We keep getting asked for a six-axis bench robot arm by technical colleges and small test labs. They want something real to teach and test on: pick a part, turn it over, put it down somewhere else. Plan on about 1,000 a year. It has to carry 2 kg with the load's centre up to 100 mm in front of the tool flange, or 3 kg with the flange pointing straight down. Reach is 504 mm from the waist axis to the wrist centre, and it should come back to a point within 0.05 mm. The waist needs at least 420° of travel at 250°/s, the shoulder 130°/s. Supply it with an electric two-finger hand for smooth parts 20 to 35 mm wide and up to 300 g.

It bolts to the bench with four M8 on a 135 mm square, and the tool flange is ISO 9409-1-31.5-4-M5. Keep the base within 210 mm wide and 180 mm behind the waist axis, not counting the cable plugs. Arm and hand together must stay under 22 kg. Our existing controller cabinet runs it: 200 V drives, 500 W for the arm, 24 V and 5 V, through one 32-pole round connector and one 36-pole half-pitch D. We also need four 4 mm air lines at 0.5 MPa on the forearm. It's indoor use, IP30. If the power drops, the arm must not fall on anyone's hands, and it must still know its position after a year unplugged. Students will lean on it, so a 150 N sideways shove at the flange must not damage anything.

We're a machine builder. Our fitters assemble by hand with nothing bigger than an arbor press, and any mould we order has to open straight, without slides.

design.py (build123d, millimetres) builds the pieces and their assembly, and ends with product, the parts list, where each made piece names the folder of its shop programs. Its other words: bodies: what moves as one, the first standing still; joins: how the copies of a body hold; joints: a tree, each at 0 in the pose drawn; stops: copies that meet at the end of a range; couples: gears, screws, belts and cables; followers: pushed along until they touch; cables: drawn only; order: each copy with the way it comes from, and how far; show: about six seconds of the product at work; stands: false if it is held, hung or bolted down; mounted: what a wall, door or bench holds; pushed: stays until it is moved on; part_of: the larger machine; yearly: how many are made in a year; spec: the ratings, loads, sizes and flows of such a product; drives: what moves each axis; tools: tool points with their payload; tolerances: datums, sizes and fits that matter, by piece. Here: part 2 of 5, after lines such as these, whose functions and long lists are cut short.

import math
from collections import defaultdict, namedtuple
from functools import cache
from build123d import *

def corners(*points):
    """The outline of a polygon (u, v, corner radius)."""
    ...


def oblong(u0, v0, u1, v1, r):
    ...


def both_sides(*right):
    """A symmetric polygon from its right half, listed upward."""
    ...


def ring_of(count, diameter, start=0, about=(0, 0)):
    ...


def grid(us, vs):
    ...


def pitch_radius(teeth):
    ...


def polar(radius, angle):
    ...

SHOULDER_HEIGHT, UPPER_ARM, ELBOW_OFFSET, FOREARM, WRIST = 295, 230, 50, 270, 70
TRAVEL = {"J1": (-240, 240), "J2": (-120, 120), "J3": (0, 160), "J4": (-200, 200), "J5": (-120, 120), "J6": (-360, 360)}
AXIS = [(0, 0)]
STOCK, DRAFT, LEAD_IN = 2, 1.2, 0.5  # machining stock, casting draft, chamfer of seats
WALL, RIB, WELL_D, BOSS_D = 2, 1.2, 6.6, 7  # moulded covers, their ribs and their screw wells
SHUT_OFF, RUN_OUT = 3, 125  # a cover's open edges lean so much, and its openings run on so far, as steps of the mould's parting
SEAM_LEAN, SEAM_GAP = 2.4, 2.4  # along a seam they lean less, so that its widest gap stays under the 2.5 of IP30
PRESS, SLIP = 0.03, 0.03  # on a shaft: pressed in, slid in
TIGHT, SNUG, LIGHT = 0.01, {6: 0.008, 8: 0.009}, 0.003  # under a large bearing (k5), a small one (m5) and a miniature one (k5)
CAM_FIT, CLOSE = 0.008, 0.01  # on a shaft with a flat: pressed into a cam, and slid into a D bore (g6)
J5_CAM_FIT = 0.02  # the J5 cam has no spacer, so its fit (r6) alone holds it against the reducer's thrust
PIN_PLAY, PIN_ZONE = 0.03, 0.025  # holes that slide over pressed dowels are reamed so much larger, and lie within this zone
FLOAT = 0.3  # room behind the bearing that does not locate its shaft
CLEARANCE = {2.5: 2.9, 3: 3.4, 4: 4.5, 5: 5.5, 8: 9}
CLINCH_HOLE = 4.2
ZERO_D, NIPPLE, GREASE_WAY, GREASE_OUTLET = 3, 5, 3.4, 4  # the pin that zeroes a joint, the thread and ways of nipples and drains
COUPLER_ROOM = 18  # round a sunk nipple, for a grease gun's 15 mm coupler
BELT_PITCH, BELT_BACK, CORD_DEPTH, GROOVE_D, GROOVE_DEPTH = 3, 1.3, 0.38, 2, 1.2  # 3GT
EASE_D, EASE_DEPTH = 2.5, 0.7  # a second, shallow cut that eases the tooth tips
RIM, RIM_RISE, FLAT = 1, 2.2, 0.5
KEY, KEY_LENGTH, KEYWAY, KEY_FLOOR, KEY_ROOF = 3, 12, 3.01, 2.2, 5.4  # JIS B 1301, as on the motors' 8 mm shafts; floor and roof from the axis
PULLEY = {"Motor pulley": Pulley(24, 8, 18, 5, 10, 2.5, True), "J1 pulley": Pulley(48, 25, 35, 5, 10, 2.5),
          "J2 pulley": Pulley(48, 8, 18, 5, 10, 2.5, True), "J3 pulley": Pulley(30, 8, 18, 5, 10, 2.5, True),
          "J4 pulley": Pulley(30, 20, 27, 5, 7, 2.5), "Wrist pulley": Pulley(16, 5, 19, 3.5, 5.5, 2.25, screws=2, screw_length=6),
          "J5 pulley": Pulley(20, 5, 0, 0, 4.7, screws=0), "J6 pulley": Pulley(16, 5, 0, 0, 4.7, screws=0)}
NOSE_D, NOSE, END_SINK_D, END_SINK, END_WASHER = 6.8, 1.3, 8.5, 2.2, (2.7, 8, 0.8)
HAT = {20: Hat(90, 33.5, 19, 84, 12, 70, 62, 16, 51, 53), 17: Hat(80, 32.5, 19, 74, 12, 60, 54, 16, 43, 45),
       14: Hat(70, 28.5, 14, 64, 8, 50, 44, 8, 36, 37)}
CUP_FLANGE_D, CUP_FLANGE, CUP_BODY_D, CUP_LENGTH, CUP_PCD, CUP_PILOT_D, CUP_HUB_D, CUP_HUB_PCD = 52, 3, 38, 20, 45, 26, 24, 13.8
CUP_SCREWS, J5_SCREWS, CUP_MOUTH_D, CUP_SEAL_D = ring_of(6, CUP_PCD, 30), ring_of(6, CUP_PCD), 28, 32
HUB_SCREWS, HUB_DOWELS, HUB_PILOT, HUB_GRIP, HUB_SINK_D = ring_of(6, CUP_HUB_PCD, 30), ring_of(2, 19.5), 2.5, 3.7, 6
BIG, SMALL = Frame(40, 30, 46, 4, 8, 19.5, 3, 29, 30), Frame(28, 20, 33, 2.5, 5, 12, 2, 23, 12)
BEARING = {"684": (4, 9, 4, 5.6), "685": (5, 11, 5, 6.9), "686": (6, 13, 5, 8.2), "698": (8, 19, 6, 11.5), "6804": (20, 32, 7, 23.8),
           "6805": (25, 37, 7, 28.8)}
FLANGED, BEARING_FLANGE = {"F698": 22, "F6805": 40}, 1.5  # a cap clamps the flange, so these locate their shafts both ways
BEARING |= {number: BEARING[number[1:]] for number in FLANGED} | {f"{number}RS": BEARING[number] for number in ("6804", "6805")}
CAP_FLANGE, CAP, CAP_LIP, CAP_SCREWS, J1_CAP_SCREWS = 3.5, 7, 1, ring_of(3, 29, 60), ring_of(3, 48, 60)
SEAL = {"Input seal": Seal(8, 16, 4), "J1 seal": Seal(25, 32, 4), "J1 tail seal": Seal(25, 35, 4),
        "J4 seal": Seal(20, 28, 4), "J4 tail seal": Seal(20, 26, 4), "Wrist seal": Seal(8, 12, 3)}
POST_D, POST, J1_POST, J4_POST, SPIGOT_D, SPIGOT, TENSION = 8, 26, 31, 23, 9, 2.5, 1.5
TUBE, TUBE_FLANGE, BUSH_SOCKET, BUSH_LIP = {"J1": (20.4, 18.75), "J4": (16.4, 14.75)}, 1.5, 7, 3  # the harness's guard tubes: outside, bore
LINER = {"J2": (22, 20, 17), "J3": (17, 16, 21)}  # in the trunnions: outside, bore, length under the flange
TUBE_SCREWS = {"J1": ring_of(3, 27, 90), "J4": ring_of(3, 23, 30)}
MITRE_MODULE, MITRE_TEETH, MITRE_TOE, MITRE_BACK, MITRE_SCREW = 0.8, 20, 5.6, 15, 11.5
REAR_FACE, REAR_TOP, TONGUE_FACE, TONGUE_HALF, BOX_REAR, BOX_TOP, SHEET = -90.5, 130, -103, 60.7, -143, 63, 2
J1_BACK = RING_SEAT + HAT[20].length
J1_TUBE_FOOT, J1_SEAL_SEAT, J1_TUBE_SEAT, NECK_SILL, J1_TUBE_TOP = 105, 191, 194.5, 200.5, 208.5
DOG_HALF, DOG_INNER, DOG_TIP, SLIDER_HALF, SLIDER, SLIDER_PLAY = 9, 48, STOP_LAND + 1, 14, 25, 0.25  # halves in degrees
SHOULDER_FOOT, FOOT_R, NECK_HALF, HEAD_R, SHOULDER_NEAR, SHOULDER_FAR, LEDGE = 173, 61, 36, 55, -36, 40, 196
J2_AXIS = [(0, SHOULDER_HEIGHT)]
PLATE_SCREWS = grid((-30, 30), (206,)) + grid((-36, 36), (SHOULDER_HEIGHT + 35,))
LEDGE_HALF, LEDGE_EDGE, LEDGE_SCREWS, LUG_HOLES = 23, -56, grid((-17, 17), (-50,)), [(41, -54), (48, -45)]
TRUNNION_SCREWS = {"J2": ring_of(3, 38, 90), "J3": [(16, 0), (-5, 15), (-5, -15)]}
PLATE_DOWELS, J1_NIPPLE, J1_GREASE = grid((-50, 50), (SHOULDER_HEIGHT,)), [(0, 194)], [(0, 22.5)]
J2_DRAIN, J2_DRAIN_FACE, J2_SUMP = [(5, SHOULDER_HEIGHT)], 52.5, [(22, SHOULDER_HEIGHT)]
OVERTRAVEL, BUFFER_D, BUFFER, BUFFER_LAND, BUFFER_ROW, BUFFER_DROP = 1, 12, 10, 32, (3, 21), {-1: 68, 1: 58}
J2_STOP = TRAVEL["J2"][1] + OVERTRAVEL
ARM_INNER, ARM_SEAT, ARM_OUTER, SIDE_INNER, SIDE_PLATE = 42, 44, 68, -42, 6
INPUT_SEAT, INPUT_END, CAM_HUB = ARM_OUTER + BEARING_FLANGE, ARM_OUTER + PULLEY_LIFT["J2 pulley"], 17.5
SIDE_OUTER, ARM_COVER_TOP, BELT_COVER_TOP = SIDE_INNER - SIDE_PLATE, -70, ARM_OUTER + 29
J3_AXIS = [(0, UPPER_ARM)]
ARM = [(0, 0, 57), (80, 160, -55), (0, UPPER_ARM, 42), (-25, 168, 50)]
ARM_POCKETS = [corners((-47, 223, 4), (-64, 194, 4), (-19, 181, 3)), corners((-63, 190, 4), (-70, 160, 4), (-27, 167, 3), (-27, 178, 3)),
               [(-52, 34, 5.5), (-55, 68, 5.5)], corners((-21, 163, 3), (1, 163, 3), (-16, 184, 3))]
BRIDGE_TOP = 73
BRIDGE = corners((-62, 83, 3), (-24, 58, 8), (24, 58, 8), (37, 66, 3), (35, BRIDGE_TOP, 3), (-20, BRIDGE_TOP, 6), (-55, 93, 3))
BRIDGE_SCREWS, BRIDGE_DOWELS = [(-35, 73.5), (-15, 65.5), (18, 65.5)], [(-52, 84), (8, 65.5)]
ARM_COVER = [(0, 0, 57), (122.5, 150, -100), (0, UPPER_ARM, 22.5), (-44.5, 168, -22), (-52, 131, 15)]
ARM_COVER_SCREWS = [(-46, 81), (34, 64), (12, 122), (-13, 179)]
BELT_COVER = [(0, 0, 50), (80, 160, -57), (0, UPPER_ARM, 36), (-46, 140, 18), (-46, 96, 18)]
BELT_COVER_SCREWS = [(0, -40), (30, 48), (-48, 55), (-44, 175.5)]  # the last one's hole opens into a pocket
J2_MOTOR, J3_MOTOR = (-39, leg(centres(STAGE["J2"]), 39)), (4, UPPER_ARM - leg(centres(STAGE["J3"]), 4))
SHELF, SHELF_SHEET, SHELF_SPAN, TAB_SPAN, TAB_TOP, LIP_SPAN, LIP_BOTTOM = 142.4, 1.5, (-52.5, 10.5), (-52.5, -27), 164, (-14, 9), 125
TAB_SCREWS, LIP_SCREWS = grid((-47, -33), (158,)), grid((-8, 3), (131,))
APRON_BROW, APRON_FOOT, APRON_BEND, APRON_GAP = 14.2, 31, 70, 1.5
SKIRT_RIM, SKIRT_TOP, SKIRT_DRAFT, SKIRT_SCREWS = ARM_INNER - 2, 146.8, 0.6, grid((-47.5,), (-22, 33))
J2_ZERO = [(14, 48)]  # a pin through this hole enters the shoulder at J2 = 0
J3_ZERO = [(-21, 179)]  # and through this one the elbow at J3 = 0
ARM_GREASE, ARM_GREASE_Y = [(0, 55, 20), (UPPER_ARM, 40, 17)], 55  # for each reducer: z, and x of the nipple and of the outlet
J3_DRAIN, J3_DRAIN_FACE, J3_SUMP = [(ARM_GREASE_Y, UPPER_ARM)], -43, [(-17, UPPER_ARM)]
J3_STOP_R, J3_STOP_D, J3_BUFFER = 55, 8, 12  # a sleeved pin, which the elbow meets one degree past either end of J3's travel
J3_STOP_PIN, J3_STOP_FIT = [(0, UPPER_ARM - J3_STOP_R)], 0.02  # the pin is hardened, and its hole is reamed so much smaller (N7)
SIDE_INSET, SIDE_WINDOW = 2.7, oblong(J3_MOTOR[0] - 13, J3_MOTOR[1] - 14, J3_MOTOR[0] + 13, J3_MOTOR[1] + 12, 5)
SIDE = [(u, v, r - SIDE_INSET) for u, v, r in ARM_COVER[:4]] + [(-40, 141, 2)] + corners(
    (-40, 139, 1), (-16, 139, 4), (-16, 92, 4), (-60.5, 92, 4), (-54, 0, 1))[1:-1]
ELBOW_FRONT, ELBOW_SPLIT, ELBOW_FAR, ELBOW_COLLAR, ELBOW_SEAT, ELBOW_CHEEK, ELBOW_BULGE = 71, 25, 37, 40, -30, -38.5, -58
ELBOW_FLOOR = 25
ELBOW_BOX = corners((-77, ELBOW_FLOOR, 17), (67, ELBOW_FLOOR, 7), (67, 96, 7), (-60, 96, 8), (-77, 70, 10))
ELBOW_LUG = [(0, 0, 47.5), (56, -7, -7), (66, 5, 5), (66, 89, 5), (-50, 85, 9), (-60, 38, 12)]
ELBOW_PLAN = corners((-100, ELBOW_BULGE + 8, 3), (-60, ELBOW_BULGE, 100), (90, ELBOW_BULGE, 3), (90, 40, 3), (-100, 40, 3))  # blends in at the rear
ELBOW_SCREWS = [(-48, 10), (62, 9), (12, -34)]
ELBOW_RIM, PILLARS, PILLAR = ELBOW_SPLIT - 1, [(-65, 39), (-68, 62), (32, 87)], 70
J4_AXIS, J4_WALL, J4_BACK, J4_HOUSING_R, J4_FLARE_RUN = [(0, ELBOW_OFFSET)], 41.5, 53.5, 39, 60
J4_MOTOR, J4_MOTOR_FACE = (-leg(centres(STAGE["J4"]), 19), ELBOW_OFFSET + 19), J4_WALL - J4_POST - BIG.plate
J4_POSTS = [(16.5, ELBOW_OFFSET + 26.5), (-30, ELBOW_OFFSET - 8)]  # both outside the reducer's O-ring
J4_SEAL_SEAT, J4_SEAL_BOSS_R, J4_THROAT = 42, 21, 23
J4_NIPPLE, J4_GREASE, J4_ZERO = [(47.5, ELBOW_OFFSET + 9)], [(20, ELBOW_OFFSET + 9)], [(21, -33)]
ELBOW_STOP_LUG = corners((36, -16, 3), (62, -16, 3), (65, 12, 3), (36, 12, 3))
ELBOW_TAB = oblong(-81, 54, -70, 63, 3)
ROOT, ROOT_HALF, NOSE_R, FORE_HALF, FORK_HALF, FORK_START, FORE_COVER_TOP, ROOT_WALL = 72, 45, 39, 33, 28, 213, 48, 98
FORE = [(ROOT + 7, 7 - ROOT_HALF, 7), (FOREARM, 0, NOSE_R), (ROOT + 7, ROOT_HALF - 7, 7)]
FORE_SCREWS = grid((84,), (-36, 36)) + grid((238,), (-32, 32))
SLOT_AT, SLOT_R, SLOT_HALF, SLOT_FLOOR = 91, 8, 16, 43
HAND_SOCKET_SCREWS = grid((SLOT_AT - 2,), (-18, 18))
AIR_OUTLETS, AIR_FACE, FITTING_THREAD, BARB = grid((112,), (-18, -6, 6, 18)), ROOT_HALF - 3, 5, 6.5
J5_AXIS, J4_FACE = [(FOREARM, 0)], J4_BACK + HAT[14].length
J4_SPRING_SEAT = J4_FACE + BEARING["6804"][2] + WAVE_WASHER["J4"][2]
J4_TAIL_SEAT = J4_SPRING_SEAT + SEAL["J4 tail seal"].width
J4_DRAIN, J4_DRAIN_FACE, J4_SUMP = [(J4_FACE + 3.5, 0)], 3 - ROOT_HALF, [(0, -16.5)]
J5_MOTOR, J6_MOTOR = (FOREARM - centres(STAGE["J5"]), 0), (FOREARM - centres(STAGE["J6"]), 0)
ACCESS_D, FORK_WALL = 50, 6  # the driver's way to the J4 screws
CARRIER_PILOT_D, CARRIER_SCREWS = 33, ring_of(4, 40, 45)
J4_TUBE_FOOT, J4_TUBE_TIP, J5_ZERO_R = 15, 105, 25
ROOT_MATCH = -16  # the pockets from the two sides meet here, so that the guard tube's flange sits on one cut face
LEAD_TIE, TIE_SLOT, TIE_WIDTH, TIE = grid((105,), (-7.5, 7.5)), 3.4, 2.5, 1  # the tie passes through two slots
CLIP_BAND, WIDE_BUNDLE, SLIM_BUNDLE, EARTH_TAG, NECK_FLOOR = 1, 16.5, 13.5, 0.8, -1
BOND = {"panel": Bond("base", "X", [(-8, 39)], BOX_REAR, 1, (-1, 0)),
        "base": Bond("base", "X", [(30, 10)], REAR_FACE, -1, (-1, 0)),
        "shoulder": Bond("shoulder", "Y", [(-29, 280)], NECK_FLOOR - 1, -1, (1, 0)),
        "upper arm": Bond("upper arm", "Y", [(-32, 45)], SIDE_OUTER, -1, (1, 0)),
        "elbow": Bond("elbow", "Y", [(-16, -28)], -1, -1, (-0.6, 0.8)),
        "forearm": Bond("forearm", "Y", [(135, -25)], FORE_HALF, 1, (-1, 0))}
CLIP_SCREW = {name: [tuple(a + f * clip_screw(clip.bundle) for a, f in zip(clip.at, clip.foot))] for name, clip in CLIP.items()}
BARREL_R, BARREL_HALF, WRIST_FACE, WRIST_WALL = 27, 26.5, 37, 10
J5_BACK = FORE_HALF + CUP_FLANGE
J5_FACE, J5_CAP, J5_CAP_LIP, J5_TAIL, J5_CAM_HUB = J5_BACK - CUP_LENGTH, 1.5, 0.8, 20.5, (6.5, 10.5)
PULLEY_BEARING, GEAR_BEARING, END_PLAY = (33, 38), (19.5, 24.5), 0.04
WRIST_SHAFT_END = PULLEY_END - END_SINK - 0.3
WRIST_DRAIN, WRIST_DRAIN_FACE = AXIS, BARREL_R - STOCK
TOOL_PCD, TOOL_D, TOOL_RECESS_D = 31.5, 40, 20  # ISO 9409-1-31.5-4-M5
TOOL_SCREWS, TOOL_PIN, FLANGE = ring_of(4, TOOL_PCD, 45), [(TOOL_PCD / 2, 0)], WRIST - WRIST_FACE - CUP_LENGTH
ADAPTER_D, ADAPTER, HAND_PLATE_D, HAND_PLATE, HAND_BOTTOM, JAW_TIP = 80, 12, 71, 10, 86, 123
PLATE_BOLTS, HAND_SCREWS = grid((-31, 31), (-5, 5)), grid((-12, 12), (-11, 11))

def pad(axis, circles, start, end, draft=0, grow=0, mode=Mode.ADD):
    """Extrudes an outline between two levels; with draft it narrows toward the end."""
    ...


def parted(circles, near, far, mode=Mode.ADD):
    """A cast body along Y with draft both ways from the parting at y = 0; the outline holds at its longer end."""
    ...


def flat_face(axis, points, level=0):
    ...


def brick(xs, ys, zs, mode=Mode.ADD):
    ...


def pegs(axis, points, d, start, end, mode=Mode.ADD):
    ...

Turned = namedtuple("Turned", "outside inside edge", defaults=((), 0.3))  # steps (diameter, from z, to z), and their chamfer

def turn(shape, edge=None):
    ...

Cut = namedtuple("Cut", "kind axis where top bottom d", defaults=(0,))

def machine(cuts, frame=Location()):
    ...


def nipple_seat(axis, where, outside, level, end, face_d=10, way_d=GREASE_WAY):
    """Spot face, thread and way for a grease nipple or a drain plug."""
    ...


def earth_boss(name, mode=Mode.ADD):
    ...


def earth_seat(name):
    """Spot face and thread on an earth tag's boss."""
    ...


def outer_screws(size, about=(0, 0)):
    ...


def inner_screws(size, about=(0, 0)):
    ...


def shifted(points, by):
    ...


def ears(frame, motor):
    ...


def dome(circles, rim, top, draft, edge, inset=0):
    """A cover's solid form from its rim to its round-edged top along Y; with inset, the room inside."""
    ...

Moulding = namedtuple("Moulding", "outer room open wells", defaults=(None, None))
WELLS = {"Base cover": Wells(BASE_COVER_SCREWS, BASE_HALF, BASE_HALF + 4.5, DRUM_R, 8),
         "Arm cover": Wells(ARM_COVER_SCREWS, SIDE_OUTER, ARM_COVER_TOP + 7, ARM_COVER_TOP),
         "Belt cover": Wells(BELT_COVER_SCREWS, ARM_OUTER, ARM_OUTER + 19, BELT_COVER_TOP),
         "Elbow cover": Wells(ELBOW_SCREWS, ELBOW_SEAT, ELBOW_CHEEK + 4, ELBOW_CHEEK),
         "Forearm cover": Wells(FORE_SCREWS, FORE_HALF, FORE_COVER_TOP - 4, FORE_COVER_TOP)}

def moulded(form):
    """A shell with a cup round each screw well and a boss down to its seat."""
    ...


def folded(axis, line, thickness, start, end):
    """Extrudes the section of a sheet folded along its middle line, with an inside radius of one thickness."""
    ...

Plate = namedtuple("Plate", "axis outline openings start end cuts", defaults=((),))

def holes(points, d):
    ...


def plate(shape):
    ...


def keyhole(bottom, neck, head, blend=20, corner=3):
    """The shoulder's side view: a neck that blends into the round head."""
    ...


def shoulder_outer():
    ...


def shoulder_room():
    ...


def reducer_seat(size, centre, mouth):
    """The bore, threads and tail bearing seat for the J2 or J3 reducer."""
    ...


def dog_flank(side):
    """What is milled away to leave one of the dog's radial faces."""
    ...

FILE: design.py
SHOULDER_CUTS = [
    Cut("face", "Z", None, DOG_TIP - 3, DOG_TIP),
    *[Cut("pocket", "Z", outline, DOG_TIP, SHOULDER_FOOT) for outline in (oblong(-66, -68, DOG_INNER, 68, 9.5), dog_flank(1), dog_flank(-1))],
    Cut("bore", "Z", AXIS, SHOULDER_FOOT, J1_BACK, HAT[20].d),
    Cut("bore", "Z", AXIS, J1_BACK, J1_BACK + 7 + FLOAT, BEARING["6805"][1]),
    Cut("bore", "Z", AXIS, J1_BACK + 7 + FLOAT, J1_SEAL_SEAT, SEAL["J1 tail seal"].d),
    Cut("round", "Z", AXIS, J1_SEAL_SEAT, J1_TUBE_SEAT, 32.6),
    Cut("bore", "Z", AXIS, J1_TUBE_SEAT, NECK_SILL + 2, 21),
    Cut("thread", "Z", TUBE_SCREWS["J1"], J1_TUBE_SEAT, NECK_SILL + 0.5, 2.5),
    Cut("drill", "Z", J1_GREASE, J1_BACK, J1_NIPPLE[0][1] + 2, GREASE_OUTLET),
    Cut("tap", "Z", outer_screws(20), J1_BACK, J1_BACK + 7, 3),
    Cut("drill", "Z", LEDGE_SCREWS, SHOULDER_FOOT, LEDGE - 10, 4.5),
    Cut("thread", "Z", LEDGE_SCREWS, LEDGE - 10, LEDGE + 3, 4),
    Cut("ream", "Z", LUG_HOLES, 177, 189, ZERO_D),
    Cut("pocket", "Y", oblong(-72, LEDGE, 72, SHOULDER_HEIGHT + 70, 10), LEDGE_EDGE, SHOULDER_NEAR),
    Cut("pocket", "Y", oblong(-11, 185, 11, LEDGE + 8, 5.5), LEDGE_EDGE, LEDGE_EDGE + 5),  # leaves a boss under each of the ledge's screws
    Cut("tap", "Y", PLATE_SCREWS, SHOULDER_NEAR, SHOULDER_NEAR + 7, 3),
    Cut("ream", "Y", PLATE_DOWELS, SHOULDER_NEAR, SHOULDER_NEAR + 7, 4),
    Cut("tap", "Y", CLIP_SCREW["shoulder"], NECK_FLOOR, NECK_FLOOR + 7.5, 4),
    *earth_seat("shoulder"),
    *reducer_seat(20, J2_AXIS, SHOULDER_FAR),
    Cut("ream", "Y", shifted(J2_ZERO, J2_AXIS[0]), SHOULDER_FAR, SHOULDER_FAR - 8, ZERO_D),
    *nipple_seat("Y", J1_NIPPLE, 56, SHOULDER_FAR - STOCK, J1_GREASE[0][1], COUPLER_ROOM),
    Cut("drill", "Y", J2_SUMP, ARM_SEAT - HAT[20].length, J2_DRAIN[0][0] - 2, GREASE_OUTLET),
    *[Cut("pocket", "X", oblong(y0, 198, y1, 236, 4.5), -NECK_HALF - 1, -BUFFER_LAND) for y0, y1 in ((-28, -14), (-7, 32))],
    Cut("sink", "X", grid(BUFFER_ROW, (SHOULDER_HEIGHT - BUFFER_DROP[1],)), NECK_HALF + 2, BUFFER_LAND, 14),
    *nipple_seat("X", J2_DRAIN, HEAD_R + 2, J2_DRAIN_FACE, J2_SUMP[0][0])]


def make_shoulder():
    with BuildPart() as shoulder:
        add(shoulder_outer())
        add(shoulder_room(), mode=Mode.SUBTRACT)
        machine(SHOULDER_CUTS)
    return shoulder.part


SHOULDER_PLATE_LINE = [(SHOULDER_NEAR - SHEET / 2, LEDGE + 10), (SHOULDER_NEAR - SHEET / 2, LEDGE + SHEET / 2),
                       (LEDGE_EDGE, LEDGE + SHEET / 2)]
SHOULDER_PLATE_HEM = LEDGE + 5
SHOULDER_PLATE = Plate("Y", keyhole(SHOULDER_PLATE_HEM, NECK_HALF - 0.5, HEAD_R),
                       [*holes(J2_AXIS, 26), *holes(PLATE_SCREWS + shifted(TRUNNION_SCREWS["J2"], J2_AXIS[0]), CLEARANCE[3])],
                       SHOULDER_NEAR, SHOULDER_NEAR - SHEET,
                       [Cut("bore", "Y", J2_AXIS, SHOULDER_NEAR, SHOULDER_NEAR - SHEET - 0.5, 28),
                        Cut("ream", "Y", PLATE_DOWELS, SHOULDER_NEAR, SHOULDER_NEAR - SHEET - 0.5, 4 + PIN_PLAY)])


def make_shoulder_plate():
    with BuildPart() as cover:
        add(plate(SHOULDER_PLATE))
        folded("X", SHOULDER_PLATE_LINE, SHEET, -LEDGE_HALF, LEDGE_HALF)
        pegs("Z", LEDGE_SCREWS, CLEARANCE[4], LEDGE, LEDGE + SHEET, Mode.SUBTRACT)
    return cover.part


# ---------------------------------------------------------------- upper arm
@cache
def upper_arm_casting():
    with BuildPart() as arm:
        pad("Y", ARM, ARM_OUTER + STOCK, ARM_INNER, DRAFT, 0.4)
        fillet(arm.faces().sort_by(Axis.Y)[0].edges(), 2)
        pad("Y", BRIDGE, ARM_INNER, SIDE_INNER - STOCK, DRAFT)
        for pocket in ARM_POCKETS:
            add(dome(pocket, ARM_INNER, ARM_INNER + 12, 4, 2), mode=Mode.SUBTRACT)
        for u, v in (J2_MOTOR, J3_MOTOR):
            pad("Y", oblong(u - 22.8, v - 23, u + 22.8, v + 23, 4), ARM_INNER, ARM_OUTER + STOCK, 1.5, mode=Mode.SUBTRACT)
    return arm.part


UPPER_ARM_CUTS = [
    Cut("face", "Y", None, ARM_OUTER + 3, ARM_OUTER),
    Cut("drill", "Y", inner_screws(20) + inner_screws(17, J3_AXIS[0]), ARM_OUTER, ARM_INNER, CLEARANCE[3]),
    Cut("tap", "Y", ears(BIG, J2_MOTOR) + ears(BIG, J3_MOTOR), ARM_OUTER, ARM_OUTER - 9, 4),
    Cut("tap", "Y", BELT_COVER_SCREWS + CAP_SCREWS + shifted(CAP_SCREWS, J3_AXIS[0]), ARM_OUTER, ARM_OUTER - 7, 3),
    Cut("bore", "Y", AXIS + J3_AXIS, ARM_OUTER, ARM_OUTER - 2, BEARING["F698"][1]),
    Cut("ream", "Y", J2_ZERO + J3_ZERO, ARM_OUTER, ARM_INNER - 0.5, ZERO_D),
    Cut("face", "Y", None, SIDE_INNER - STOCK, SIDE_INNER),
    Cut("tap", "Y", BRIDGE_SCREWS, SIDE_INNER, SIDE_INNER + 11.5, 4),
    Cut("tap", "Y", TAB_SCREWS, ARM_INNER, ARM_INNER + 10, 4),
    Cut("ream", "Y", BRIDGE_DOWELS, SIDE_INNER, SIDE_INNER + 6, 4),
    Cut("ream", "Y", J3_STOP_PIN, ARM_INNER, ARM_INNER + 18, J3_STOP_D - J3_STOP_FIT),
    Cut("drill", "Y", BELT_COVER_SCREWS[-1:], ARM_INNER + 12, ARM_OUTER - 8, CLEARANCE[3]),
    Cut("bore", "Y", AXIS, ARM_INNER, ARM_SEAT, HAT[20].spline_d),
    Cut("bore", "Y", J3_AXIS, ARM_INNER, ARM_SEAT, HAT[17].spline_d),
    Cut("bore", "Y", AXIS + J3_AXIS, ARM_SEAT, ARM_OUTER - 1, BEARING["F698"][1]),
    Cut("drill", "Y", [(outlet, z) for z, _, outlet in ARM_GREASE] + J3_SUMP, ARM_SEAT, ARM_GREASE_Y + 2, GREASE_OUTLET),
    *[cut for z, x, outlet in ARM_GREASE for cut in nipple_seat("X", [(ARM_GREASE_Y, z)], x + 3, x, outlet)],
    *nipple_seat("X", J3_DRAIN, J3_DRAIN_FACE - 9, J3_DRAIN_FACE, J3_SUMP[0][0])]
# the buffers' seats, with the arm turned to each of its stops
BUFFER_SEAT, BUFFERS = BUFFER_LAND + BUFFER, {side: grid(BUFFER_ROW, (-drop,)) for side, drop in BUFFER_DROP.items()}
BUFFER_CUTS = {side: [Cut("sink", "X", where, side * (BUFFER_SEAT - 6), side * BUFFER_SEAT, BUFFER_D + 1),
                      Cut("thread", "X", where, side * BUFFER_SEAT, side * (BUFFER_SEAT + 10), 4)] for side, where in BUFFERS.items()}


def make_upper_arm():
    with BuildPart() as arm:
        add(upper_arm_casting())
        machine(UPPER_ARM_CUTS)
        for side, cuts in BUFFER_CUTS.items():
            machine(cuts, Rot(0, -side * J2_STOP, 0))
    return arm.part


SIDE_PLATE_SHAPE = Plate(
    "Y", SIDE, [SIDE_WINDOW, *holes(AXIS, 34), *holes(J3_AXIS, 29)], SIDE_OUTER, SIDE_INNER,
    [Cut("bore", "Y", AXIS, SIDE_INNER, SIDE_OUTER - 0.5, BEARING["6805"][1]),
     Cut("bore", "Y", J3_AXIS, SIDE_INNER, SIDE_OUTER - 0.5, BEARING["6804"][1]),
     Cut("drill", "Y", BRIDGE_SCREWS, SIDE_INNER, SIDE_OUTER, CLEARANCE[4]),
     Cut("thread", "Y", ARM_COVER_SCREWS + LIP_SCREWS, SIDE_INNER, SIDE_OUTER, 3),
     Cut("ream", "Y", BRIDGE_DOWELS, SIDE_INNER, SIDE_OUTER - 0.5, 4 + PIN_PLAY),
     Cut("thread", "Y", CLIP_SCREW["upper arm"] + BOND["upper arm"].at, SIDE_INNER, SIDE_OUTER, 4)])


def make_side_plate():
    return plate(SIDE_PLATE_SHAPE)


BRACKET_LINE = [(SIDE_INNER + SHELF_SHEET / 2, LIP_BOTTOM), (SIDE_INNER + SHELF_SHEET / 2, SHELF + SHELF_SHEET / 2),
                (ARM_INNER - SHELF_SHEET / 2, SHELF + SHELF_SHEET / 2), (ARM_INNER - SHELF_SHEET / 2, TAB_TOP)]
SHELF_HALF, SHELF_EDGE = 38, ARM_INNER - 1  # to the foot of the bend reliefs, and to the edges beside them
SHELF_MARGINS = [((SHELF_SPAN[0], LIP_SPAN[0] - SHELF_SHEET), -1), ((TAB_SPAN[1] + SHELF_SHEET, SHELF_SPAN[1]), 1)]
APRON_KNEE = SHELF + SHELF_SHEET / 2 - (APRON_FOOT - APRON_BROW) * math.tan(math.radians(APRON_BEND))
APRON_LINE = [(SHELF_SPAN[1], SHELF + SHELF_SHEET / 2), (APRON_BROW, SHELF + SHELF_SHEET / 2),
              (APRON_FOOT, APRON_KNEE), (APRON_FOOT, BRIDGE_TOP - APRON_GAP)]


def make_arm_bracket():
    with BuildPart() as bracket:
        folded("X", BRACKET_LINE, SHELF_SHEET, *SHELF_SPAN)
        with BuildPart(mode=Mode.INTERSECT):
            for span, reach in ((SHELF_SPAN, (-SHELF_HALF, SHELF_HALF)), (TAB_SPAN, (0, 50)), (LIP_SPAN, (-50, 0))):
                brick(span, reach, (LIP_BOTTOM, TAB_TOP))
        for span, side in SHELF_MARGINS:
            brick(span, (0, side * SHELF_EDGE), (SHELF, SHELF + SHELF_SHEET))
        folded("Y", APRON_LINE, SHELF_SHEET, -SHELF_EDGE, SHELF_EDGE)
        pad("Y", BRIDGE, ARM_INNER, SIDE_INNER, DRAFT, APRON_GAP, Mode.SUBTRACT)  # the apron's hem follows the bridge's draft
        pegs("Z", SKIRT_SCREWS, CLINCH_HOLE, SHELF, SHELF + SHELF_SHEET, Mode.SUBTRACT)
        pegs("Y", TAB_SCREWS, CLEARANCE[4], ARM_INNER - SHELF_SHEET, ARM_INNER, Mode.SUBTRACT)
        pegs("Y", LIP_SCREWS, CLEARANCE[3], SIDE_INNER, SIDE_INNER + SHELF_SHEET, Mode.SUBTRACT)
    return bracket.part


@cache
def arm_cover_form():
    """A dog-leg tray whose rear wall runs on, as a skirt round the J2 motor, to the casting."""
    rim, outline = SKIRT_RIM, [(u, v, r + 0.8) for u, v, r in ARM_COVER]
    with BuildPart() as beside_skirt:
        brick((-RUN_OUT, RUN_OUT), (SIDE_INNER, rim), (-RUN_OUT, UPPER_ARM + RUN_OUT))
        skirt = corners((-120, 95, 6), (-38.5, 77, 6), (-38.5, 166, 6), (-120, 166, 6))
        pad("Y", skirt, SIDE_INNER, rim + 2, SEAM_LEAN, mode=Mode.SUBTRACT)
    outer, room = (dome(outline, rim, ARM_COVER_TOP, SKIRT_DRAFT, 4, inset) for inset in (0, WALL))
    with BuildPart() as core:
        add(room)
        x = SKIRT_SCREWS[0][0]  # a level land, on which the skirt is screwed to the bracket
        brick((x - 3.2, x + 3.2), (ARM_COVER_TOP + 10, SHELF_HALF), (SHELF + SHELF_SHEET, SKIRT_TOP), Mode.SUBTRACT)
    return Moulding(outer, core.part, beside_skirt.part, WELLS["Arm cover"])


SKIRT_CUTS = [Cut("drill", "Z", SKIRT_SCREWS, SKIRT_TOP, SKIRT_TOP - 3, CLEARANCE[3])]


def make_arm_cover():
    with BuildPart() as cover:
        add(moulded(arm_cover_form()))
        machine(SKIRT_CUTS)
    return cover.part


@cache
def belt_cover_form():
    return Moulding(dome(BELT_COVER, ARM_OUTER, BELT_COVER_TOP, 2, 6), dome(BELT_COVER, ARM_OUTER, BELT_COVER_TOP, 2, 6, WALL),
                    wells=WELLS["Belt cover"])


def make_belt_cover():
    return moulded(belt_cover_form())


# ---------------------------------------------------------------- elbow
def j4_housing(grow=0, flare=1.5):
    """The J4 housing seen along the forearm: round on the near side, widening to the back plate."""
    return [(0, ELBOW_OFFSET, J4_HOUSING_R + grow), (J4_FLARE_RUN, ELBOW_OFFSET, J4_HOUSING_R + grow + flare)]


def j4_mouth():
    """What hood and cover leave open round that housing."""
    pad("X", j4_housing(1.2, J4_FLARE_RUN * math.sin(math.radians(SHUT_OFF))), ELBOW_FRONT - 7, RUN_OUT)

@cache
def elbow_casting():
    with BuildPart() as elbow:
        pad("X", j4_housing(), J4_WALL - 5, ELBOW_FRONT + 5)
        pad("Y", oblong(J4_WALL + 0.3, 0, ELBOW_FRONT + 2.8, 100, 3), ELBOW_SPLIT, -45, DRAFT, mode=Mode.INTERSECT)
        for u, v, r in [(*p, 6.2) for p in J4_POSTS] + [(*J4_AXIS[0], J4_SEAL_BOSS_R)]:  # pads for the motor posts and the seal
            with BuildPart():
                pad("X", [(u, v, r), (ELBOW_SPLIT + 10, v, r + 1.5)], J4_WALL - 5, J4_WALL + 4)
                pad("Y", oblong(J4_WALL - 2.5, 0, 60, 100, 3), ELBOW_SPLIT, -45, DRAFT, mode=Mode.INTERSECT)
        for outline in (ELBOW_BOX, ELBOW_LUG):
            add(dome(outline, ELBOW_SPLIT, ELBOW_FAR, 2, 4))
        for outline in (ELBOW_TAB, ELBOW_STOP_LUG):
            add(dome(outline, ELBOW_SPLIT, ELBOW_FAR, 2, 1))
        pad("Y", [(0, 0, 43.4)], ELBOW_FAR - 1, ELBOW_COLLAR, 2)
        for hub_or_web in ((0, 0, 43.6), (43, 10, 8), (-42, 9, 6.5)):
            pad("Y", [hub_or_web], ELBOW_SPLIT, 0, DRAFT)
        pad("Y", [(0, 0, 21.5)], 0, ELBOW_SEAT - STOCK, DRAFT)
        pad("Y", [(0, 0, 9), (-30, 0, 11)], ELBOW_SEAT - STOCK, 0, 2, mode=Mode.SUBTRACT)  # cable way
        for u, v in ELBOW_SCREWS:
            pad("Y", [(u, v, 5.8)], ELBOW_SPLIT, ELBOW_SEAT - STOCK, DRAFT)
        earth_boss("elbow")
        pad("Y", [(0, 0, HAT[17].d / 2 - STOCK)], ELBOW_COLLAR, ELBOW_SPLIT + 0.5, 2, mode=Mode.SUBTRACT)
    return elbow.part


def j3_stop_notch(end, back):
    """The last stretch of the J3 buffer's way; 1 mm wider all round, it meets the buffer a degree past the end of travel."""
    return [(*polar(J3_STOP_R, 180 + angle), BUFFER_D / 2 + 1) for angle in (end, end + back)]


ELBOW_CUTS = [
    Cut("pocket", "Y", oblong(-53, 50, -20, 87, 9.5), ELBOW_SPLIT, ELBOW_FAR - 5),
    Cut("pocket", "Y", oblong(-8, 50, 26, 87, 9.5), ELBOW_SPLIT, ELBOW_FAR - 5),
    Cut("tap", "Y", CLIP_SCREW["elbow"], 0, 7.5, 4),
    *earth_seat("elbow"),
    Cut("pocket", "Y", oblong(-26, 39.5, 27, 53, 5.5), 0, 9),  # room for the harness over the hub
    Cut("pocket", "Y", oblong(17, 32, 36, 46, 5.5), 0, 9),  # and for the J4 belt
    Cut("round", "Y", AXIS, ELBOW_SEAT - STOCK, ELBOW_SEAT, 46),
    Cut("sink", "Y", ELBOW_SCREWS, ELBOW_SEAT - STOCK, ELBOW_SEAT, 14),
    Cut("bore", "Y", AXIS, ELBOW_SEAT, ELBOW_SEAT + 2.5, 20),
    Cut("tap", "Y", TRUNNION_SCREWS["J3"] + ELBOW_SCREWS, ELBOW_SEAT, ELBOW_SEAT + 8, 3),
    *reducer_seat(17, AXIS, ELBOW_COLLAR),
    Cut("sink", "Y", PILLARS, ELBOW_FAR, ELBOW_FAR - 4.5, 8),
    Cut("drill", "Y", PILLARS, ELBOW_FAR - 4.5, ELBOW_SPLIT, CLEARANCE[4]),
    *[Cut("pocket", "Y", j3_stop_notch(end, back), ELBOW_FAR, ARM_INNER - J3_BUFFER - 1) for end, back in zip(TRAVEL["J3"], (16, -16))],
    Cut("ream", "Y", [(z - UPPER_ARM, -x) for x, z in J3_ZERO], ELBOW_FAR, ELBOW_FAR - 7, ZERO_D),
    *nipple_seat("Y", J4_NIPPLE, ELBOW_FAR, ELBOW_FAR - 1, J4_GREASE[0][0]),
    Cut("face", "X", None, ELBOW_FRONT + 3, ELBOW_FRONT),
    Cut("bore", "X", J4_AXIS, ELBOW_FRONT, J4_BACK, HAT[14].d),
    Cut("bore", "X", J4_AXIS, J4_BACK, J4_BACK - 7, BEARING["6805"][1]),
    Cut("round", "X", J4_AXIS, J4_BACK - 7, J4_BACK - 7.5, 33),
    Cut("bore", "X", J4_AXIS, J4_BACK - 7.5, J4_SEAL_SEAT, SEAL["J4 seal"].d),
    Cut("round", "X", J4_AXIS, J4_SEAL_SEAT, J4_WALL - 4, J4_THROAT),
    Cut("drill", "X", J4_GREASE, J4_BACK, J4_NIPPLE[0][0] - 2, GREASE_OUTLET),
    Cut("ream", "X", shifted(J4_ZERO, J4_AXIS[0]), ELBOW_FRONT, ELBOW_FRONT - 8, ZERO_D),
    Cut("tap", "X", outer_screws(14, J4_AXIS[0]), J4_BACK, J4_BACK - 7, 3),
    Cut("thread", "X", J4_POSTS, J4_BACK, J4_WALL - 2.5, 4),
    Cut("sink", "X", J4_POSTS, J4_WALL - 4, J4_WALL, 13),
    Cut("ream", "X", J4_POSTS, J4_WALL, J4_WALL + SPIGOT + 0.5, SPIGOT_D)]


def make_elbow():
    with BuildPart() as elbow:
        add(elbow_casting())
        machine(ELBOW_CUTS)
    return elbow.part


@cache
def elbow_hood_form():
    """The box over the J4 drive; it draws off sideways, past the arm."""
    def form(inset):
        with BuildPart() as body:
            pad("Y", ELBOW_BOX, ELBOW_RIM, ELBOW_BULGE - 1, 0.6, -inset)
            pad("Z", ELBOW_PLAN, 0, 120, grow=-inset, mode=Mode.INTERSECT)
            cheek = body.faces().filter_by(lambda f: f.normal_at().Y < -0.5)
            fillet([e for e in cheek.edges() if sum(e in f.edges() for f in cheek) == 1], 5 - inset)
            add(dome(oblong(40, ELBOW_FLOOR + 0.3, ELBOW_FRONT, 94, 5), ELBOW_RIM, ELBOW_CHEEK, 0.6, 3, inset))
        return body.part
    boss_end, roof = ELBOW_SPLIT - PILLAR, ELBOW_BULGE + WALL
    with BuildPart() as room:
        add(form(WALL))
        for u, v in PILLARS:  # bosses for the inserts
            pad("Y", [(u, v, 4.2)], boss_end, roof, -1, mode=Mode.SUBTRACT)
        pegs("Y", PILLARS, 5, boss_end, boss_end - 9)
    with BuildPart() as mouths:
        j4_mouth()
        pad("Y", oblong(-60.5, -RUN_OUT, RUN_OUT, ELBOW_FLOOR + 11, 4), ELBOW_RIM, ELBOW_CHEEK + 3.5, SHUT_OFF)
        # the nose's side ends square where the mouth runs out of it
        pad("Y", oblong(ELBOW_FRONT - 12, ELBOW_OFFSET - 16, RUN_OUT, ELBOW_OFFSET + 16, 1), ELBOW_CHEEK + 5, ELBOW_CHEEK - 0.5, SHUT_OFF)
    return Moulding(form(0), room.part, mouths.part)


def make_elbow_hood():
    return moulded(elbow_hood_form())


@cache
def elbow_cover_form():
    """The cheek round J3."""
    with BuildPart() as notch:  # the seam under the hood's overhang
        seam = corners((-RUN_OUT, ELBOW_FLOOR + 20, 1), (-62.8, ELBOW_FLOOR, 1), (RUN_OUT, ELBOW_FLOOR, 1), (0, 2 * RUN_OUT, 1))
        pad("Y", seam, ELBOW_RIM, ELBOW_CHEEK - 3, SEAM_LEAN, SEAM_GAP)
        j4_mouth()
        pad("Y", [(0, 0, 13)], ELBOW_CHEEK, ELBOW_CHEEK + 4, -3)
    outer, room = (dome(ELBOW_LUG, ELBOW_RIM, ELBOW_CHEEK, 0.6, 3, inset) for inset in (0, WALL))
    return Moulding(outer, room, notch.part, WELLS["Elbow cover"])


def make_elbow_cover():
    return moulded(elbow_cover_form())


# ---------------------------------------------------------------- forearm and wrist
@cache
def forearm_outer():
    with BuildPart() as outer:
        parted([(ROOT + 0.5, 2.5 - ROOT_HALF, 2.5), FORE[1], (ROOT + 0.5, ROOT_HALF - 2.5, 2.5)], -FORE_HALF - STOCK, FORE_HALF + STOCK)
    return outer.part


@cache
def forearm_core():
    """The motor room, the fork and the side windows, which run on as core prints."""
    with BuildPart() as core:
        pad("Y", corners((ROOT_WALL + STOCK, -37, 5), (FORK_START - FORK_WALL, -34, 5),
                         (FORK_START - FORK_WALL, 34, 5), (ROOT_WALL + STOCK, 37, 5)), -26, 26)
        fillet(core.faces().filter_by(Axis.Y).edges(), 3)
        pad("X", [(0, 0, ACCESS_D / 2 + 2.5)], FORK_START - FORK_WALL - 4, FORK_START - FORK_WALL)
        parted(oblong(FORK_START, -58, FOREARM + 58, 58, 4), -FORK_HALF, FORK_HALF)
        pad("X", [(0, 0, ACCESS_D / 2)], FORK_START - 12, FORK_START + 5)
        for u0, u1, half in ((ROOT_WALL + 3.5, 121, 20), (J6_MOTOR[0] - 16, J5_MOTOR[0] + 16, 15.5)):
            parted(oblong(u0, -half, u1, half, 3), -FORE_HALF - 16, FORE_HALF + 16)
    return core.part


FOREARM_CUTS = [
    *[cut for side, motor in ((1, J5_MOTOR), (-1, J6_MOTOR)) for cut in (
        Cut("face", "Y", None, side * (FORE_HALF + STOCK), side * FORE_HALF),
        Cut("pocket", "Y", oblong(ROOT_WALL, -31, 123, 31, 5.5), side * FORE_HALF, ROOT_MATCH),
        Cut("tap", "Y", FORE_SCREWS[:2] + HAND_SOCKET_SCREWS, side * FORE_HALF, side * (FORE_HALF - 7), 3),
        Cut("thread", "Y", FORE_SCREWS[2:], side * FORE_HALF, side * FORK_HALF, 3),
        Cut("thread", "Y", ears(SMALL, motor), side * FORE_HALF, side * 26, 3))],
    Cut("bore", "Y", J5_AXIS, FORE_HALF, FORK_HALF - 1, CUP_BODY_D),
    Cut("thread", "Y", shifted(J5_SCREWS, J5_AXIS[0]), FORE_HALF, FORK_HALF, 2.5),
    Cut("thread", "Y", BOND["forearm"].at, FORE_HALF, 26, 4),
    Cut("ream", "Y", [(FOREARM + J5_ZERO_R, 0)], -FORE_HALF, 0.5 - FORK_HALF, ZERO_D),
    Cut("bore", "Y", J5_AXIS, -FORK_HALF, -FORE_HALF - 2.5, CARRIER_PILOT_D),
    Cut("thread", "Y", shifted(CARRIER_SCREWS, J5_AXIS[0]), -FORE_HALF, -FORK_HALF, 2.5),
    Cut("face", "X", None, ROOT - 3, ROOT),
    Cut("bore", "X", AXIS, ROOT, J4_FACE, HAT[14].spline_d),
    Cut("bore", "X", AXIS, J4_FACE, J4_SPRING_SEAT, BEARING["6804"][1]),
    Cut("bore", "X", AXIS, J4_SPRING_SEAT, J4_TAIL_SEAT, SEAL["J4 tail seal"].d),
    Cut("bore", "X", AXIS, J4_TAIL_SEAT, ROOT_WALL + 1, 17),
    Cut("thread", "X", TUBE_SCREWS["J4"], J4_TAIL_SEAT, ROOT_WALL, 2.5),
    Cut("sink", "X", J4_SUMP, J4_FACE, J4_DRAIN[0][0] + 1, 3),
    Cut("ream", "X", J4_ZERO, ROOT, ROOT_WALL + STOCK + 1, ZERO_D),
    Cut("drill", "X", inner_screws(14), J4_FACE, ROOT_WALL, CLEARANCE[3]),
    Cut("sink", "Z", AIR_OUTLETS, ROOT_HALF + 1, AIR_FACE, 10),
    Cut("thread", "Z", AIR_OUTLETS, AIR_FACE, 36, 5),
    *nipple_seat("Z", J4_DRAIN, -ROOT_HALF - 2, J4_DRAIN_FACE, J4_SUMP[0][1] + 1)]


def make_forearm():
    with BuildPart() as forearm:
        add(forearm_outer())
        add(forearm_core(), mode=Mode.SUBTRACT)
        machine(FOREARM_CUTS)
    return forearm.part


@cache
def forearm_cover_form():
    """A tray with a recess, through whose floor the hand socket looks out."""
    def form(inset):
        with BuildPart() as body:
            add(dome(FORE, FORE_HALF, FORE_COVER_TOP, 2, 5, inset))
            pad("Y", [(SLOT_AT, v, SLOT_R) for v in (-SLOT_HALF, SLOT_HALF)], FORE_COVER_TOP, SLOT_FLOOR - inset, 3, inset, Mode.SUBTRACT)
        return body.part
    with BuildPart() as window:
        pad("Y", oblong(SLOT_AT - 6.6, -13.6, SLOT_AT + 6.6, 13.6, 0.6), SLOT_FLOOR - WALL, SLOT_FLOOR, 2)
        for u, v in LEAD_TIE:
            pad("Y", oblong(u - TIE_SLOT / 2, v - TIE, u + TIE_SLOT / 2, v + TIE, 0.5), FORE_COVER_TOP - WALL, FORE_COVER_TOP, 2)
    return Moulding(form(0), form(WALL), window.part, WELLS["Forearm cover"])


def make_forearm_cover():
    return moulded(forearm_cover_form())


@cache
def wrist_casting():
    """Parted at x = 0; the ends that are machined carry the draft."""
    with BuildPart() as wrist:
        pegs("Y", AXIS, 2 * BARREL_R, -35, 35)
        pegs("Z", AXIS, CUP_FLANGE_D, 0, -45)
        end, face = BARREL_HALF + 1.5, -WRIST_FACE - 1.5
        extrude(flat_face("Z", [(30, -end), (30, end), (0, end + 1), (-30, end), (-30, -end), (0, -end - 1)]), 60, both=True,
                mode=Mode.INTERSECT)
        extrude(flat_face("Y", [(30, face), (30, 40), (-30, 40), (-30, face), (0, face - 1)]), 60, both=True, mode=Mode.INTERSECT)
    return wrist.part


WRIST_CUTS = [
    Cut("face", "Y", None, BARREL_HALF + 3, BARREL_HALF),
    Cut("round", "Y", AXIS, BARREL_HALF, J5_FACE + HUB_PILOT, CUP_BODY_D + 2),
    Cut("bore", "Y", AXIS, J5_FACE + HUB_PILOT, J5_FACE, CUP_HUB_D),
    Cut("drill", "Y", HUB_SCREWS, J5_FACE, WRIST_WALL + 2, CLEARANCE[3]),
    Cut("ream", "Y", HUB_DOWELS, J5_FACE, WRIST_WALL - 0.5, 2.5 + PIN_PLAY),
    Cut("face", "Y", None, -BARREL_HALF - 3, -BARREL_HALF),
    Cut("bore", "Y", AXIS, -BARREL_HALF, 7 + FLOAT - BARREL_HALF, BEARING["6804"][1]),
    Cut("round", "Y", AXIS, 7 - BARREL_HALF, WRIST_WALL, 27),
    Cut("sink", "Y", HUB_SCREWS, WRIST_WALL, J5_FACE - HUB_GRIP, HUB_SINK_D),
    Cut("ream", "Y", [(0, -J5_ZERO_R)], -BARREL_HALF, 5 - BARREL_HALF, ZERO_D),
    Cut("face", "Z", None, -WRIST_FACE - 3, -WRIST_FACE),
    Cut("bore", "Z", AXIS, -WRIST_FACE, 1 - WRIST_FACE, CUP_PILOT_D),
    Cut("bore", "Z", AXIS, 1 - WRIST_FACE, -17.9, BEARING["698"][1]),
    Cut("round", "Z", AXIS, -18, -8, 17.6),
    Cut("tap", "Z", CUP_SCREWS, -WRIST_FACE, 7 - WRIST_FACE, 2.5),
    *nipple_seat("Z", AXIS, BARREL_R + 1, BARREL_R - STOCK, 13),
    *nipple_seat("X", WRIST_DRAIN, BARREL_R + 1, WRIST_DRAIN_FACE, 13)]


def make_wrist_housing():
    with BuildPart() as wrist:
        add(wrist_casting())
        machine(WRIST_CUTS)
    return wrist.part


# ---------------------------------------------------------------- turned pieces
def flat_on(d, start, end):
    """A flat on a shaft's +x side, for a set screw or a D bore."""
    return Cut("pocket", "X", oblong(-9, start, 9, end, 2.2), d / 2 + 0.5, d / 2 - FLAT)


def key_outline(end):
    """A round-ended key that stops just short of a shaft's end."""
    return [(0, end - 0.8 - back, KEY / 2) for back in (KEY_LENGTH - KEY / 2, KEY / 2)]


def input_shaft(size, bore):
    """In service, the thread in its end draws a new flanged bearing on by its inner ring."""
    back, collar = ARM_SEAT - HAT[size].length, ARM_SEAT - 3
    cam, journal = back + CAM_HUB, INPUT_SEAT - BEARING["F698"][2]
    return (Turned([(6 + SNUG[6], back - 5, back), (6.7, back, cam), (bore + CAM_FIT, cam, collar), (11, collar, journal),
                    (8 + SNUG[8], journal, INPUT_SEAT), (8 - SLIP, INPUT_SEAT, INPUT_END)]),
            [flat_on(bore, cam - 2, collar), Cut("pocket", "X", key_outline(INPUT_END), 4.5, KEY_FLOOR),
             Cut("tap", "Z", AXIS, INPUT_END, INPUT_END - 6, 3)])


def seal_cap(outside, number, seal):
    """It is centred on a bearing's flange, clamps it, and shuts the lip seal in behind its rim."""
    flange_d = FLANGED[number]
    return Turned([(outside, 0, CAP_FLANGE), (flange_d, CAP_FLANGE, CAP)],
                  [(flange_d + SLIP, 0, BEARING_FLANGE), (seal.d, BEARING_FLANGE, CAP - CAP_LIP), (seal.shaft + 3, CAP - CAP_LIP, CAP)])


def seal_track(start, journal):
    """The steps of a wrist shaft under its lip seal and under the bearing behind that."""
    return [(SEAL["Wrist seal"].shaft - SLIP, start, journal[0] - 0.5), (6.5, journal[0] - 0.5, journal[0]), (5 + LIGHT, *journal)]


def motor_post(d, length):
    """Its spigot is pressed into the casting, and it leads the motor's heat there."""
    return Turned([(SPIGOT_D + PRESS, -SPIGOT, 0), (d, 0, length)], [(CLEARANCE[4], -SPIGOT, length)]), []


J5_CAM = [J5_BACK - z for z in reversed(J5_CAM_HUB)]
J5_CAP_NOSE, CARRIER_NOSE = (journal[0] - SEAL["Wrist seal"].width for journal in (PULLEY_BEARING, GEAR_BEARING))
PULLEY_SEAT = (5 - CLOSE, PULLEY_BEARING[1], WRIST_SHAFT_END)
PULLEY_SEAT_CUTS = [flat_on(5 - CLOSE, PULLEY_BEARING[1] - 0.3, WRIST_SHAFT_END + 3), Cut("tap", "Z", AXIS, WRIST_SHAFT_END, WRIST_SHAFT_END - 6, 2.5)]
TURNED = {
    "J1 hollow shaft": (Turned([(TUBE["J1"][0], J1_TUBE_FOOT, J1_TUBE_SEAT - TUBE_FLANGE), (32, J1_TUBE_SEAT - TUBE_FLANGE, J1_TUBE_SEAT),
                                (21 - SLIP, J1_TUBE_SEAT, NECK_SILL), (TUBE["J1"][0], NECK_SILL, J1_TUBE_TOP)],
                               [(TUBE["J1"][1], J1_TUBE_FOOT, J1_TUBE_TOP)]),
                        [Cut("drill", "Z", TUBE_SCREWS["J1"], J1_TUBE_SEAT, J1_TUBE_SEAT - TUBE_FLANGE, CLEARANCE[2.5])]),
    "J4 hollow shaft": (Turned([(TUBE["J4"][0], J4_TUBE_FOOT, J4_TAIL_SEAT), (17 - SLIP, J4_TAIL_SEAT, ROOT_WALL),
                                (29, ROOT_WALL, ROOT_WALL + TUBE_FLANGE), (17, ROOT_WALL + TUBE_FLANGE, J4_TUBE_TIP)],
                               [(TUBE["J4"][1], J4_TUBE_FOOT, J4_TUBE_TIP)]),
                        [Cut("pocket", "Z", oblong(-15, 0, 15, 13, 4.5), J4_TUBE_TIP, ROOT_WALL + TUBE_FLANGE + 0.5),  # leaves a saddle for the tie
                         Cut("drill", "Z", TUBE_SCREWS["J4"], ROOT_WALL + TUBE_FLANGE, ROOT_WALL, CLEARANCE[2.5])]),
    "Post": (Turned([(POST_D, 0, POST)], [(CLEARANCE[4], 0, POST)]), []),
    "J1 post": motor_post(20, J1_POST),
    "J4 post": motor_post(12, J4_POST),
    "J1 seal cap": (seal_cap(55, "F6805", SEAL["J1 seal"]), [Cut("drill", "Z", J1_CAP_SCREWS, CAP_FLANGE, 0, CLEARANCE[3])]),
    "Arm seal cap": (seal_cap(36, "F698", SEAL["Input seal"]), [Cut("drill", "Z", CAP_SCREWS, CAP_FLANGE, 0, CLEARANCE[3])]),
    "J2 input shaft": input_shaft(20, 9),
    "J3 input shaft": input_shaft(17, 8),
    "Cam spacer": (Turned([(8.2, 0, 3), (11, 3, CAM_HUB)], [(6.8, 0, CAM_HUB)]), []),
    "J2 trunnion": (Turned([(46, -4, 0), (28 - CLOSE, 0, 5), (25 + TIGHT, 5, 12)], [(LINER["J2"][0], -4, 12)]),
                    [Cut("thread", "Z", TRUNNION_SCREWS["J2"], -4, 0, 3)]),
    "J3 trunnion": (Turned([(20 - SLIP, -2, 0), (40, 0, 3), (23, 3, 11), (20 + TIGHT, 11, 18)], [(LINER["J3"][0], -2, 18)]),
                    [Cut("drill", "Z", TRUNNION_SCREWS["J3"], 0, 3, CLEARANCE[3])]),
    "J5 input shaft": (Turned([(4 + LIGHT, J5_TAIL, J5_TAIL + 4), (4.9, J5_TAIL + 4, J5_CAM[0]), (6 + J5_CAM_FIT, *J5_CAM),
                               *seal_track(J5_CAM[1], PULLEY_BEARING), PULLEY_SEAT]),
                       [flat_on(6, J5_CAM[0] - 1, J5_CAM[1]), *PULLEY_SEAT_CUTS]),
    "J5 bearing cap": (Turned([(15, J5_CAP_NOSE, J5_BACK - 2), (CUP_MOUTH_D - SLIP, J5_BACK - 2, J5_BACK), (CUP_FLANGE_D, J5_BACK, J5_BACK + J5_CAP),
                               (16, J5_BACK + J5_CAP, PULLEY_BEARING[1] + J5_CAP_LIP)],
                              [(SEAL["Wrist seal"].d, J5_CAP_NOSE, PULLEY_BEARING[0]), (11, *PULLEY_BEARING),
                               (9, PULLEY_BEARING[1], PULLEY_BEARING[1] + J5_CAP_LIP)]),
                       [Cut("drill", "Z", J5_SCREWS, J5_BACK + J5_CAP, J5_BACK, CLEARANCE[2.5])]),
    "J6 input shaft": (Turned([(5 - SLIP, 6, MITRE_BACK), (8 + SNUG[8], MITRE_BACK, 24), (10, 24, 30), (8 + SNUG[8], 30, WRIST_FACE - 0.5),
                               (5 - CLOSE, WRIST_FACE - 0.5, WRIST_FACE + 8)]),
                       [flat_on(5, 3, MITRE_BACK), flat_on(5 - CLOSE, WRIST_FACE - 0.5, WRIST_FACE + 11)]),
    "Cross shaft": (Turned([(5 - SLIP, 6, MITRE_BACK), *seal_track(MITRE_BACK, GEAR_BEARING), (5 - SLIP, GEAR_BEARING[1], PULLEY_BEARING[0]),
                            (5 + LIGHT, *PULLEY_BEARING), PULLEY_SEAT]),
                    [flat_on(5, 3, MITRE_BACK), *PULLEY_SEAT_CUTS]),
    "Cross shaft spacer": (Turned([(NOSE_D, GEAR_BEARING[1], PULLEY_BEARING[0])], [(5.1, GEAR_BEARING[1], PULLEY_BEARING[0])], 0.1), []),
    "Cross shaft carrier": (Turned([(20 + TIGHT, CARRIER_NOSE, BARREL_HALF), (23, BARREL_HALF, FORK_HALF),
                                    (CARRIER_PILOT_D - SLIP, FORK_HALF, FORE_HALF), (46, FORE_HALF, 36), (16, 36, PULLEY_BEARING[1])],
                                   [(SEAL["Wrist seal"].d, CARRIER_NOSE, GEAR_BEARING[0]), (11, GEAR_BEARING[0], GEAR_BEARING[1] + END_PLAY),
                                    (9, GEAR_BEARING[1] + END_PLAY, PULLEY_BEARING[0]), (11, *PULLEY_BEARING)]),
                            [Cut("drill", "Z", CARRIER_SCREWS, 36, FORE_HALF, CLEARANCE[2.5])]),
    "Wrist cap": (Turned([(CUP_FLANGE_D + 1, 0, 15.5)], [(CUP_BODY_D + 0.1, 0, 15.5)]),
                  [Cut("sink", "Z", CUP_SCREWS, 15.5, 11.5, 5), Cut("drill", "Z", CUP_SCREWS, 11.5, 0, CLEARANCE[2.5]),
                   Cut("ream", "Z", [(CUP_PCD / 2, 0)], 15.5, 9.5, ZERO_D)]),  # in line with the flange's pin hole at J6 = 0
    "Tool flange": (Turned([(30, -HUB_PILOT, -1), (TOOL_D, -1, FLANGE)],
                           [(CUP_HUB_D, -HUB_PILOT, 0), (6, 0, FLANGE - 6), (TOOL_RECESS_D, FLANGE - 6, FLANGE)]),
                    [Cut("tap", "Z", TOOL_SCREWS, FLANGE, FLANGE - 8, 5), Cut("ream", "Z", TOOL_PIN, FLANGE, FLANGE - 7, 5),
                     Cut("sink", "Z", HUB_SCREWS, FLANGE - 6, HUB_GRIP, HUB_SINK_D), Cut("drill", "Z", HUB_SCREWS, HUB_GRIP, 0, CLEARANCE[3]),
                     Cut("ream", "Z", HUB_DOWELS, 0, 4.5, 2.5 + PIN_PLAY)]),
    "Hand adapter": (Turned([(TOOL_RECESS_D - SLIP, -4, 0), (44, 0, 3), (ADAPTER_D, 3, ADAPTER)],
                            [(12, -4, ADAPTER - 3), (16, ADAPTER - 3, ADAPTER)]),
                     [Cut("sink", "Z", TOOL_SCREWS, ADAPTER, 5.5, 10), Cut("drill", "Z", TOOL_SCREWS, 5.5, 0, CLEARANCE[5]),
                      Cut("ream", "Z", TOOL_PIN, ADAPTER, -0.5, 5 + PIN_PLAY),
                      Cut("sink", "Z", PLATE_BOLTS, 3, 7.5, 8), Cut("drill", "Z", PLATE_BOLTS, 7.5, ADAPTER, CLEARANCE[4])]),
    "Hand plate": (Turned([(16 - SLIP, -2, 0), (HAND_PLATE_D, 0, HAND_PLATE)]),
                   [Cut("sink", "Z", HAND_SCREWS, 0, 4.5, 8), Cut("drill", "Z", HAND_SCREWS, 4.5, HAND_PLATE, CLEARANCE[4]),
                    Cut("thread", "Z", PLATE_BOLTS, 0, HAND_PLATE, 4)])}


def turned(name):
    shape, cuts = TURNED[name]
    with BuildPart() as piece:
        turn(shape)
        machine(cuts)
    return piece.part


def tooth_face(size):
    """Diameter, start and end of a pulley's teeth."""
    return 2 * (pitch_radius(size.teeth) - CORD_DEPTH), size.hub + RIM, size.hub + RIM + size.face


def pulley_blank(size):
    """Hub, guide rim and tooth face, in that order along z; one without a hub ends in a nose, and has the pilot hole for its D bore."""
    tip_d, start, end = teeth = tooth_face(size)
    rim_d = round(tip_d + 2 * RIM_RISE)
    if not size.hub:
        return Turned([(rim_d, 0, start), teeth, (NOSE_D, end, end + NOSE)], [(size.bore - 2 * FLAT - 0.1, 0, end + NOSE)], 0.1)
    hub = [(size.hub_d, 0, size.hub), (rim_d, size.hub, start)] if size.hub_d < rim_d else [(rim_d, 0, start)]
    return Turned([*hub, teeth], [(size.bore, 0, end)])


def set_screw_holes(size):
    return [Cut("thread", axis, [(0, size.screw_at)], size.hub_d / 2, size.bore / 2 - 1, 3) for axis in "XY"[:size.screws]]


def tooth_gaps(size):
    tip_d, start, end = tooth_face(size)
    return [Cut("sink", "Z", ring_of(size.teeth, tip_d + d - 2 * depth, 180 / size.teeth), end, start, d)
            for d, depth in ((GROOVE_D, GROOVE_DEPTH), (EASE_D, EASE_DEPTH))]


END_SINK_CUTS = [Cut("sink", "Z", AXIS, 0, END_SINK, END_SINK_D)]


def pulley(name):
    size = PULLEY[name]
    blank = pulley_blank(size)
    with BuildPart() as wheel:
        turn(blank)
        if size.keyed:
            brick((0, KEY_ROOF), (-KEYWAY / 2, KEYWAY / 2), blank.inside[0][1:], Mode.SUBTRACT)
        if not size.hub:
            d_bore(size.bore, *blank.inside[0][1:])
            machine(END_SINK_CUTS)
        machine(set_screw_holes(size) + tooth_gaps(size))
    return wheel.part


def motor_plate(frame, outline, slots, along):
    """A plate about the motor's axis that slides in its slots to tension the belt."""
    du, dv = (TENSION * a for a in along)
    r = CLEARANCE[4 if frame is BIG else 3] / 2
    return Plate("Z", outline, [*holes(AXIS, frame.pilot + 0.2), *holes(ring_of(2, frame.pcd, 45), CLEARANCE[frame.screw]),
                                *[[(u - du, v - dv, r), (u + du, v + dv, r)] for u, v in slots]], 0, frame.plate)

J4_SLOTS = shifted(J4_POSTS, (-J4_MOTOR[0], -J4_MOTOR[1]))
MOTOR_PLATE = {
    "J1 motor plate": motor_plate(BIG, both_sides((12, -39, 6), (21, -21, 3), (21, 21, 3), (12, 39, 6)), ears(BIG, (0, 0)), (1, 0)),
    "Arm motor plate": motor_plate(BIG, both_sides((7, -36, 4), (21, -21, 3), (21, 21, 3), (7, 36, 4)), ears(BIG, (0, 0)), (0, 1)),
    "J4 motor plate": motor_plate(BIG, corners((-21, -21, 3), (-6, -34, 4), (11, -34, 4), (20, -24, 3), (20, -12, 4), (32, 0, 4), (55.5, 0, 3),
                                               (55.5, 15, 3), (21, 21, 3), (-21, 21, 3)), J4_SLOTS, (1, 0)),
    "Wrist motor plate": motor_plate(SMALL, both_sides((7, -28, 3), (16, -16, 3), (16, 16, 3), (7, 28, 3)), ears(SMALL, (0, 0)), (1, 0))}


def make_j1_hollow_shaft():
    return turned("J1 hollow shaft")


def make_j4_hollow_shaft():
    return turned("J4 hollow shaft")


def make_post():
    return turned("Post")


def make_j1_post():
    return turned("J1 post")


def make_j4_post():
    return turned("J4 post")


def make_j1_seal_cap():
    return turned("J1 seal cap")
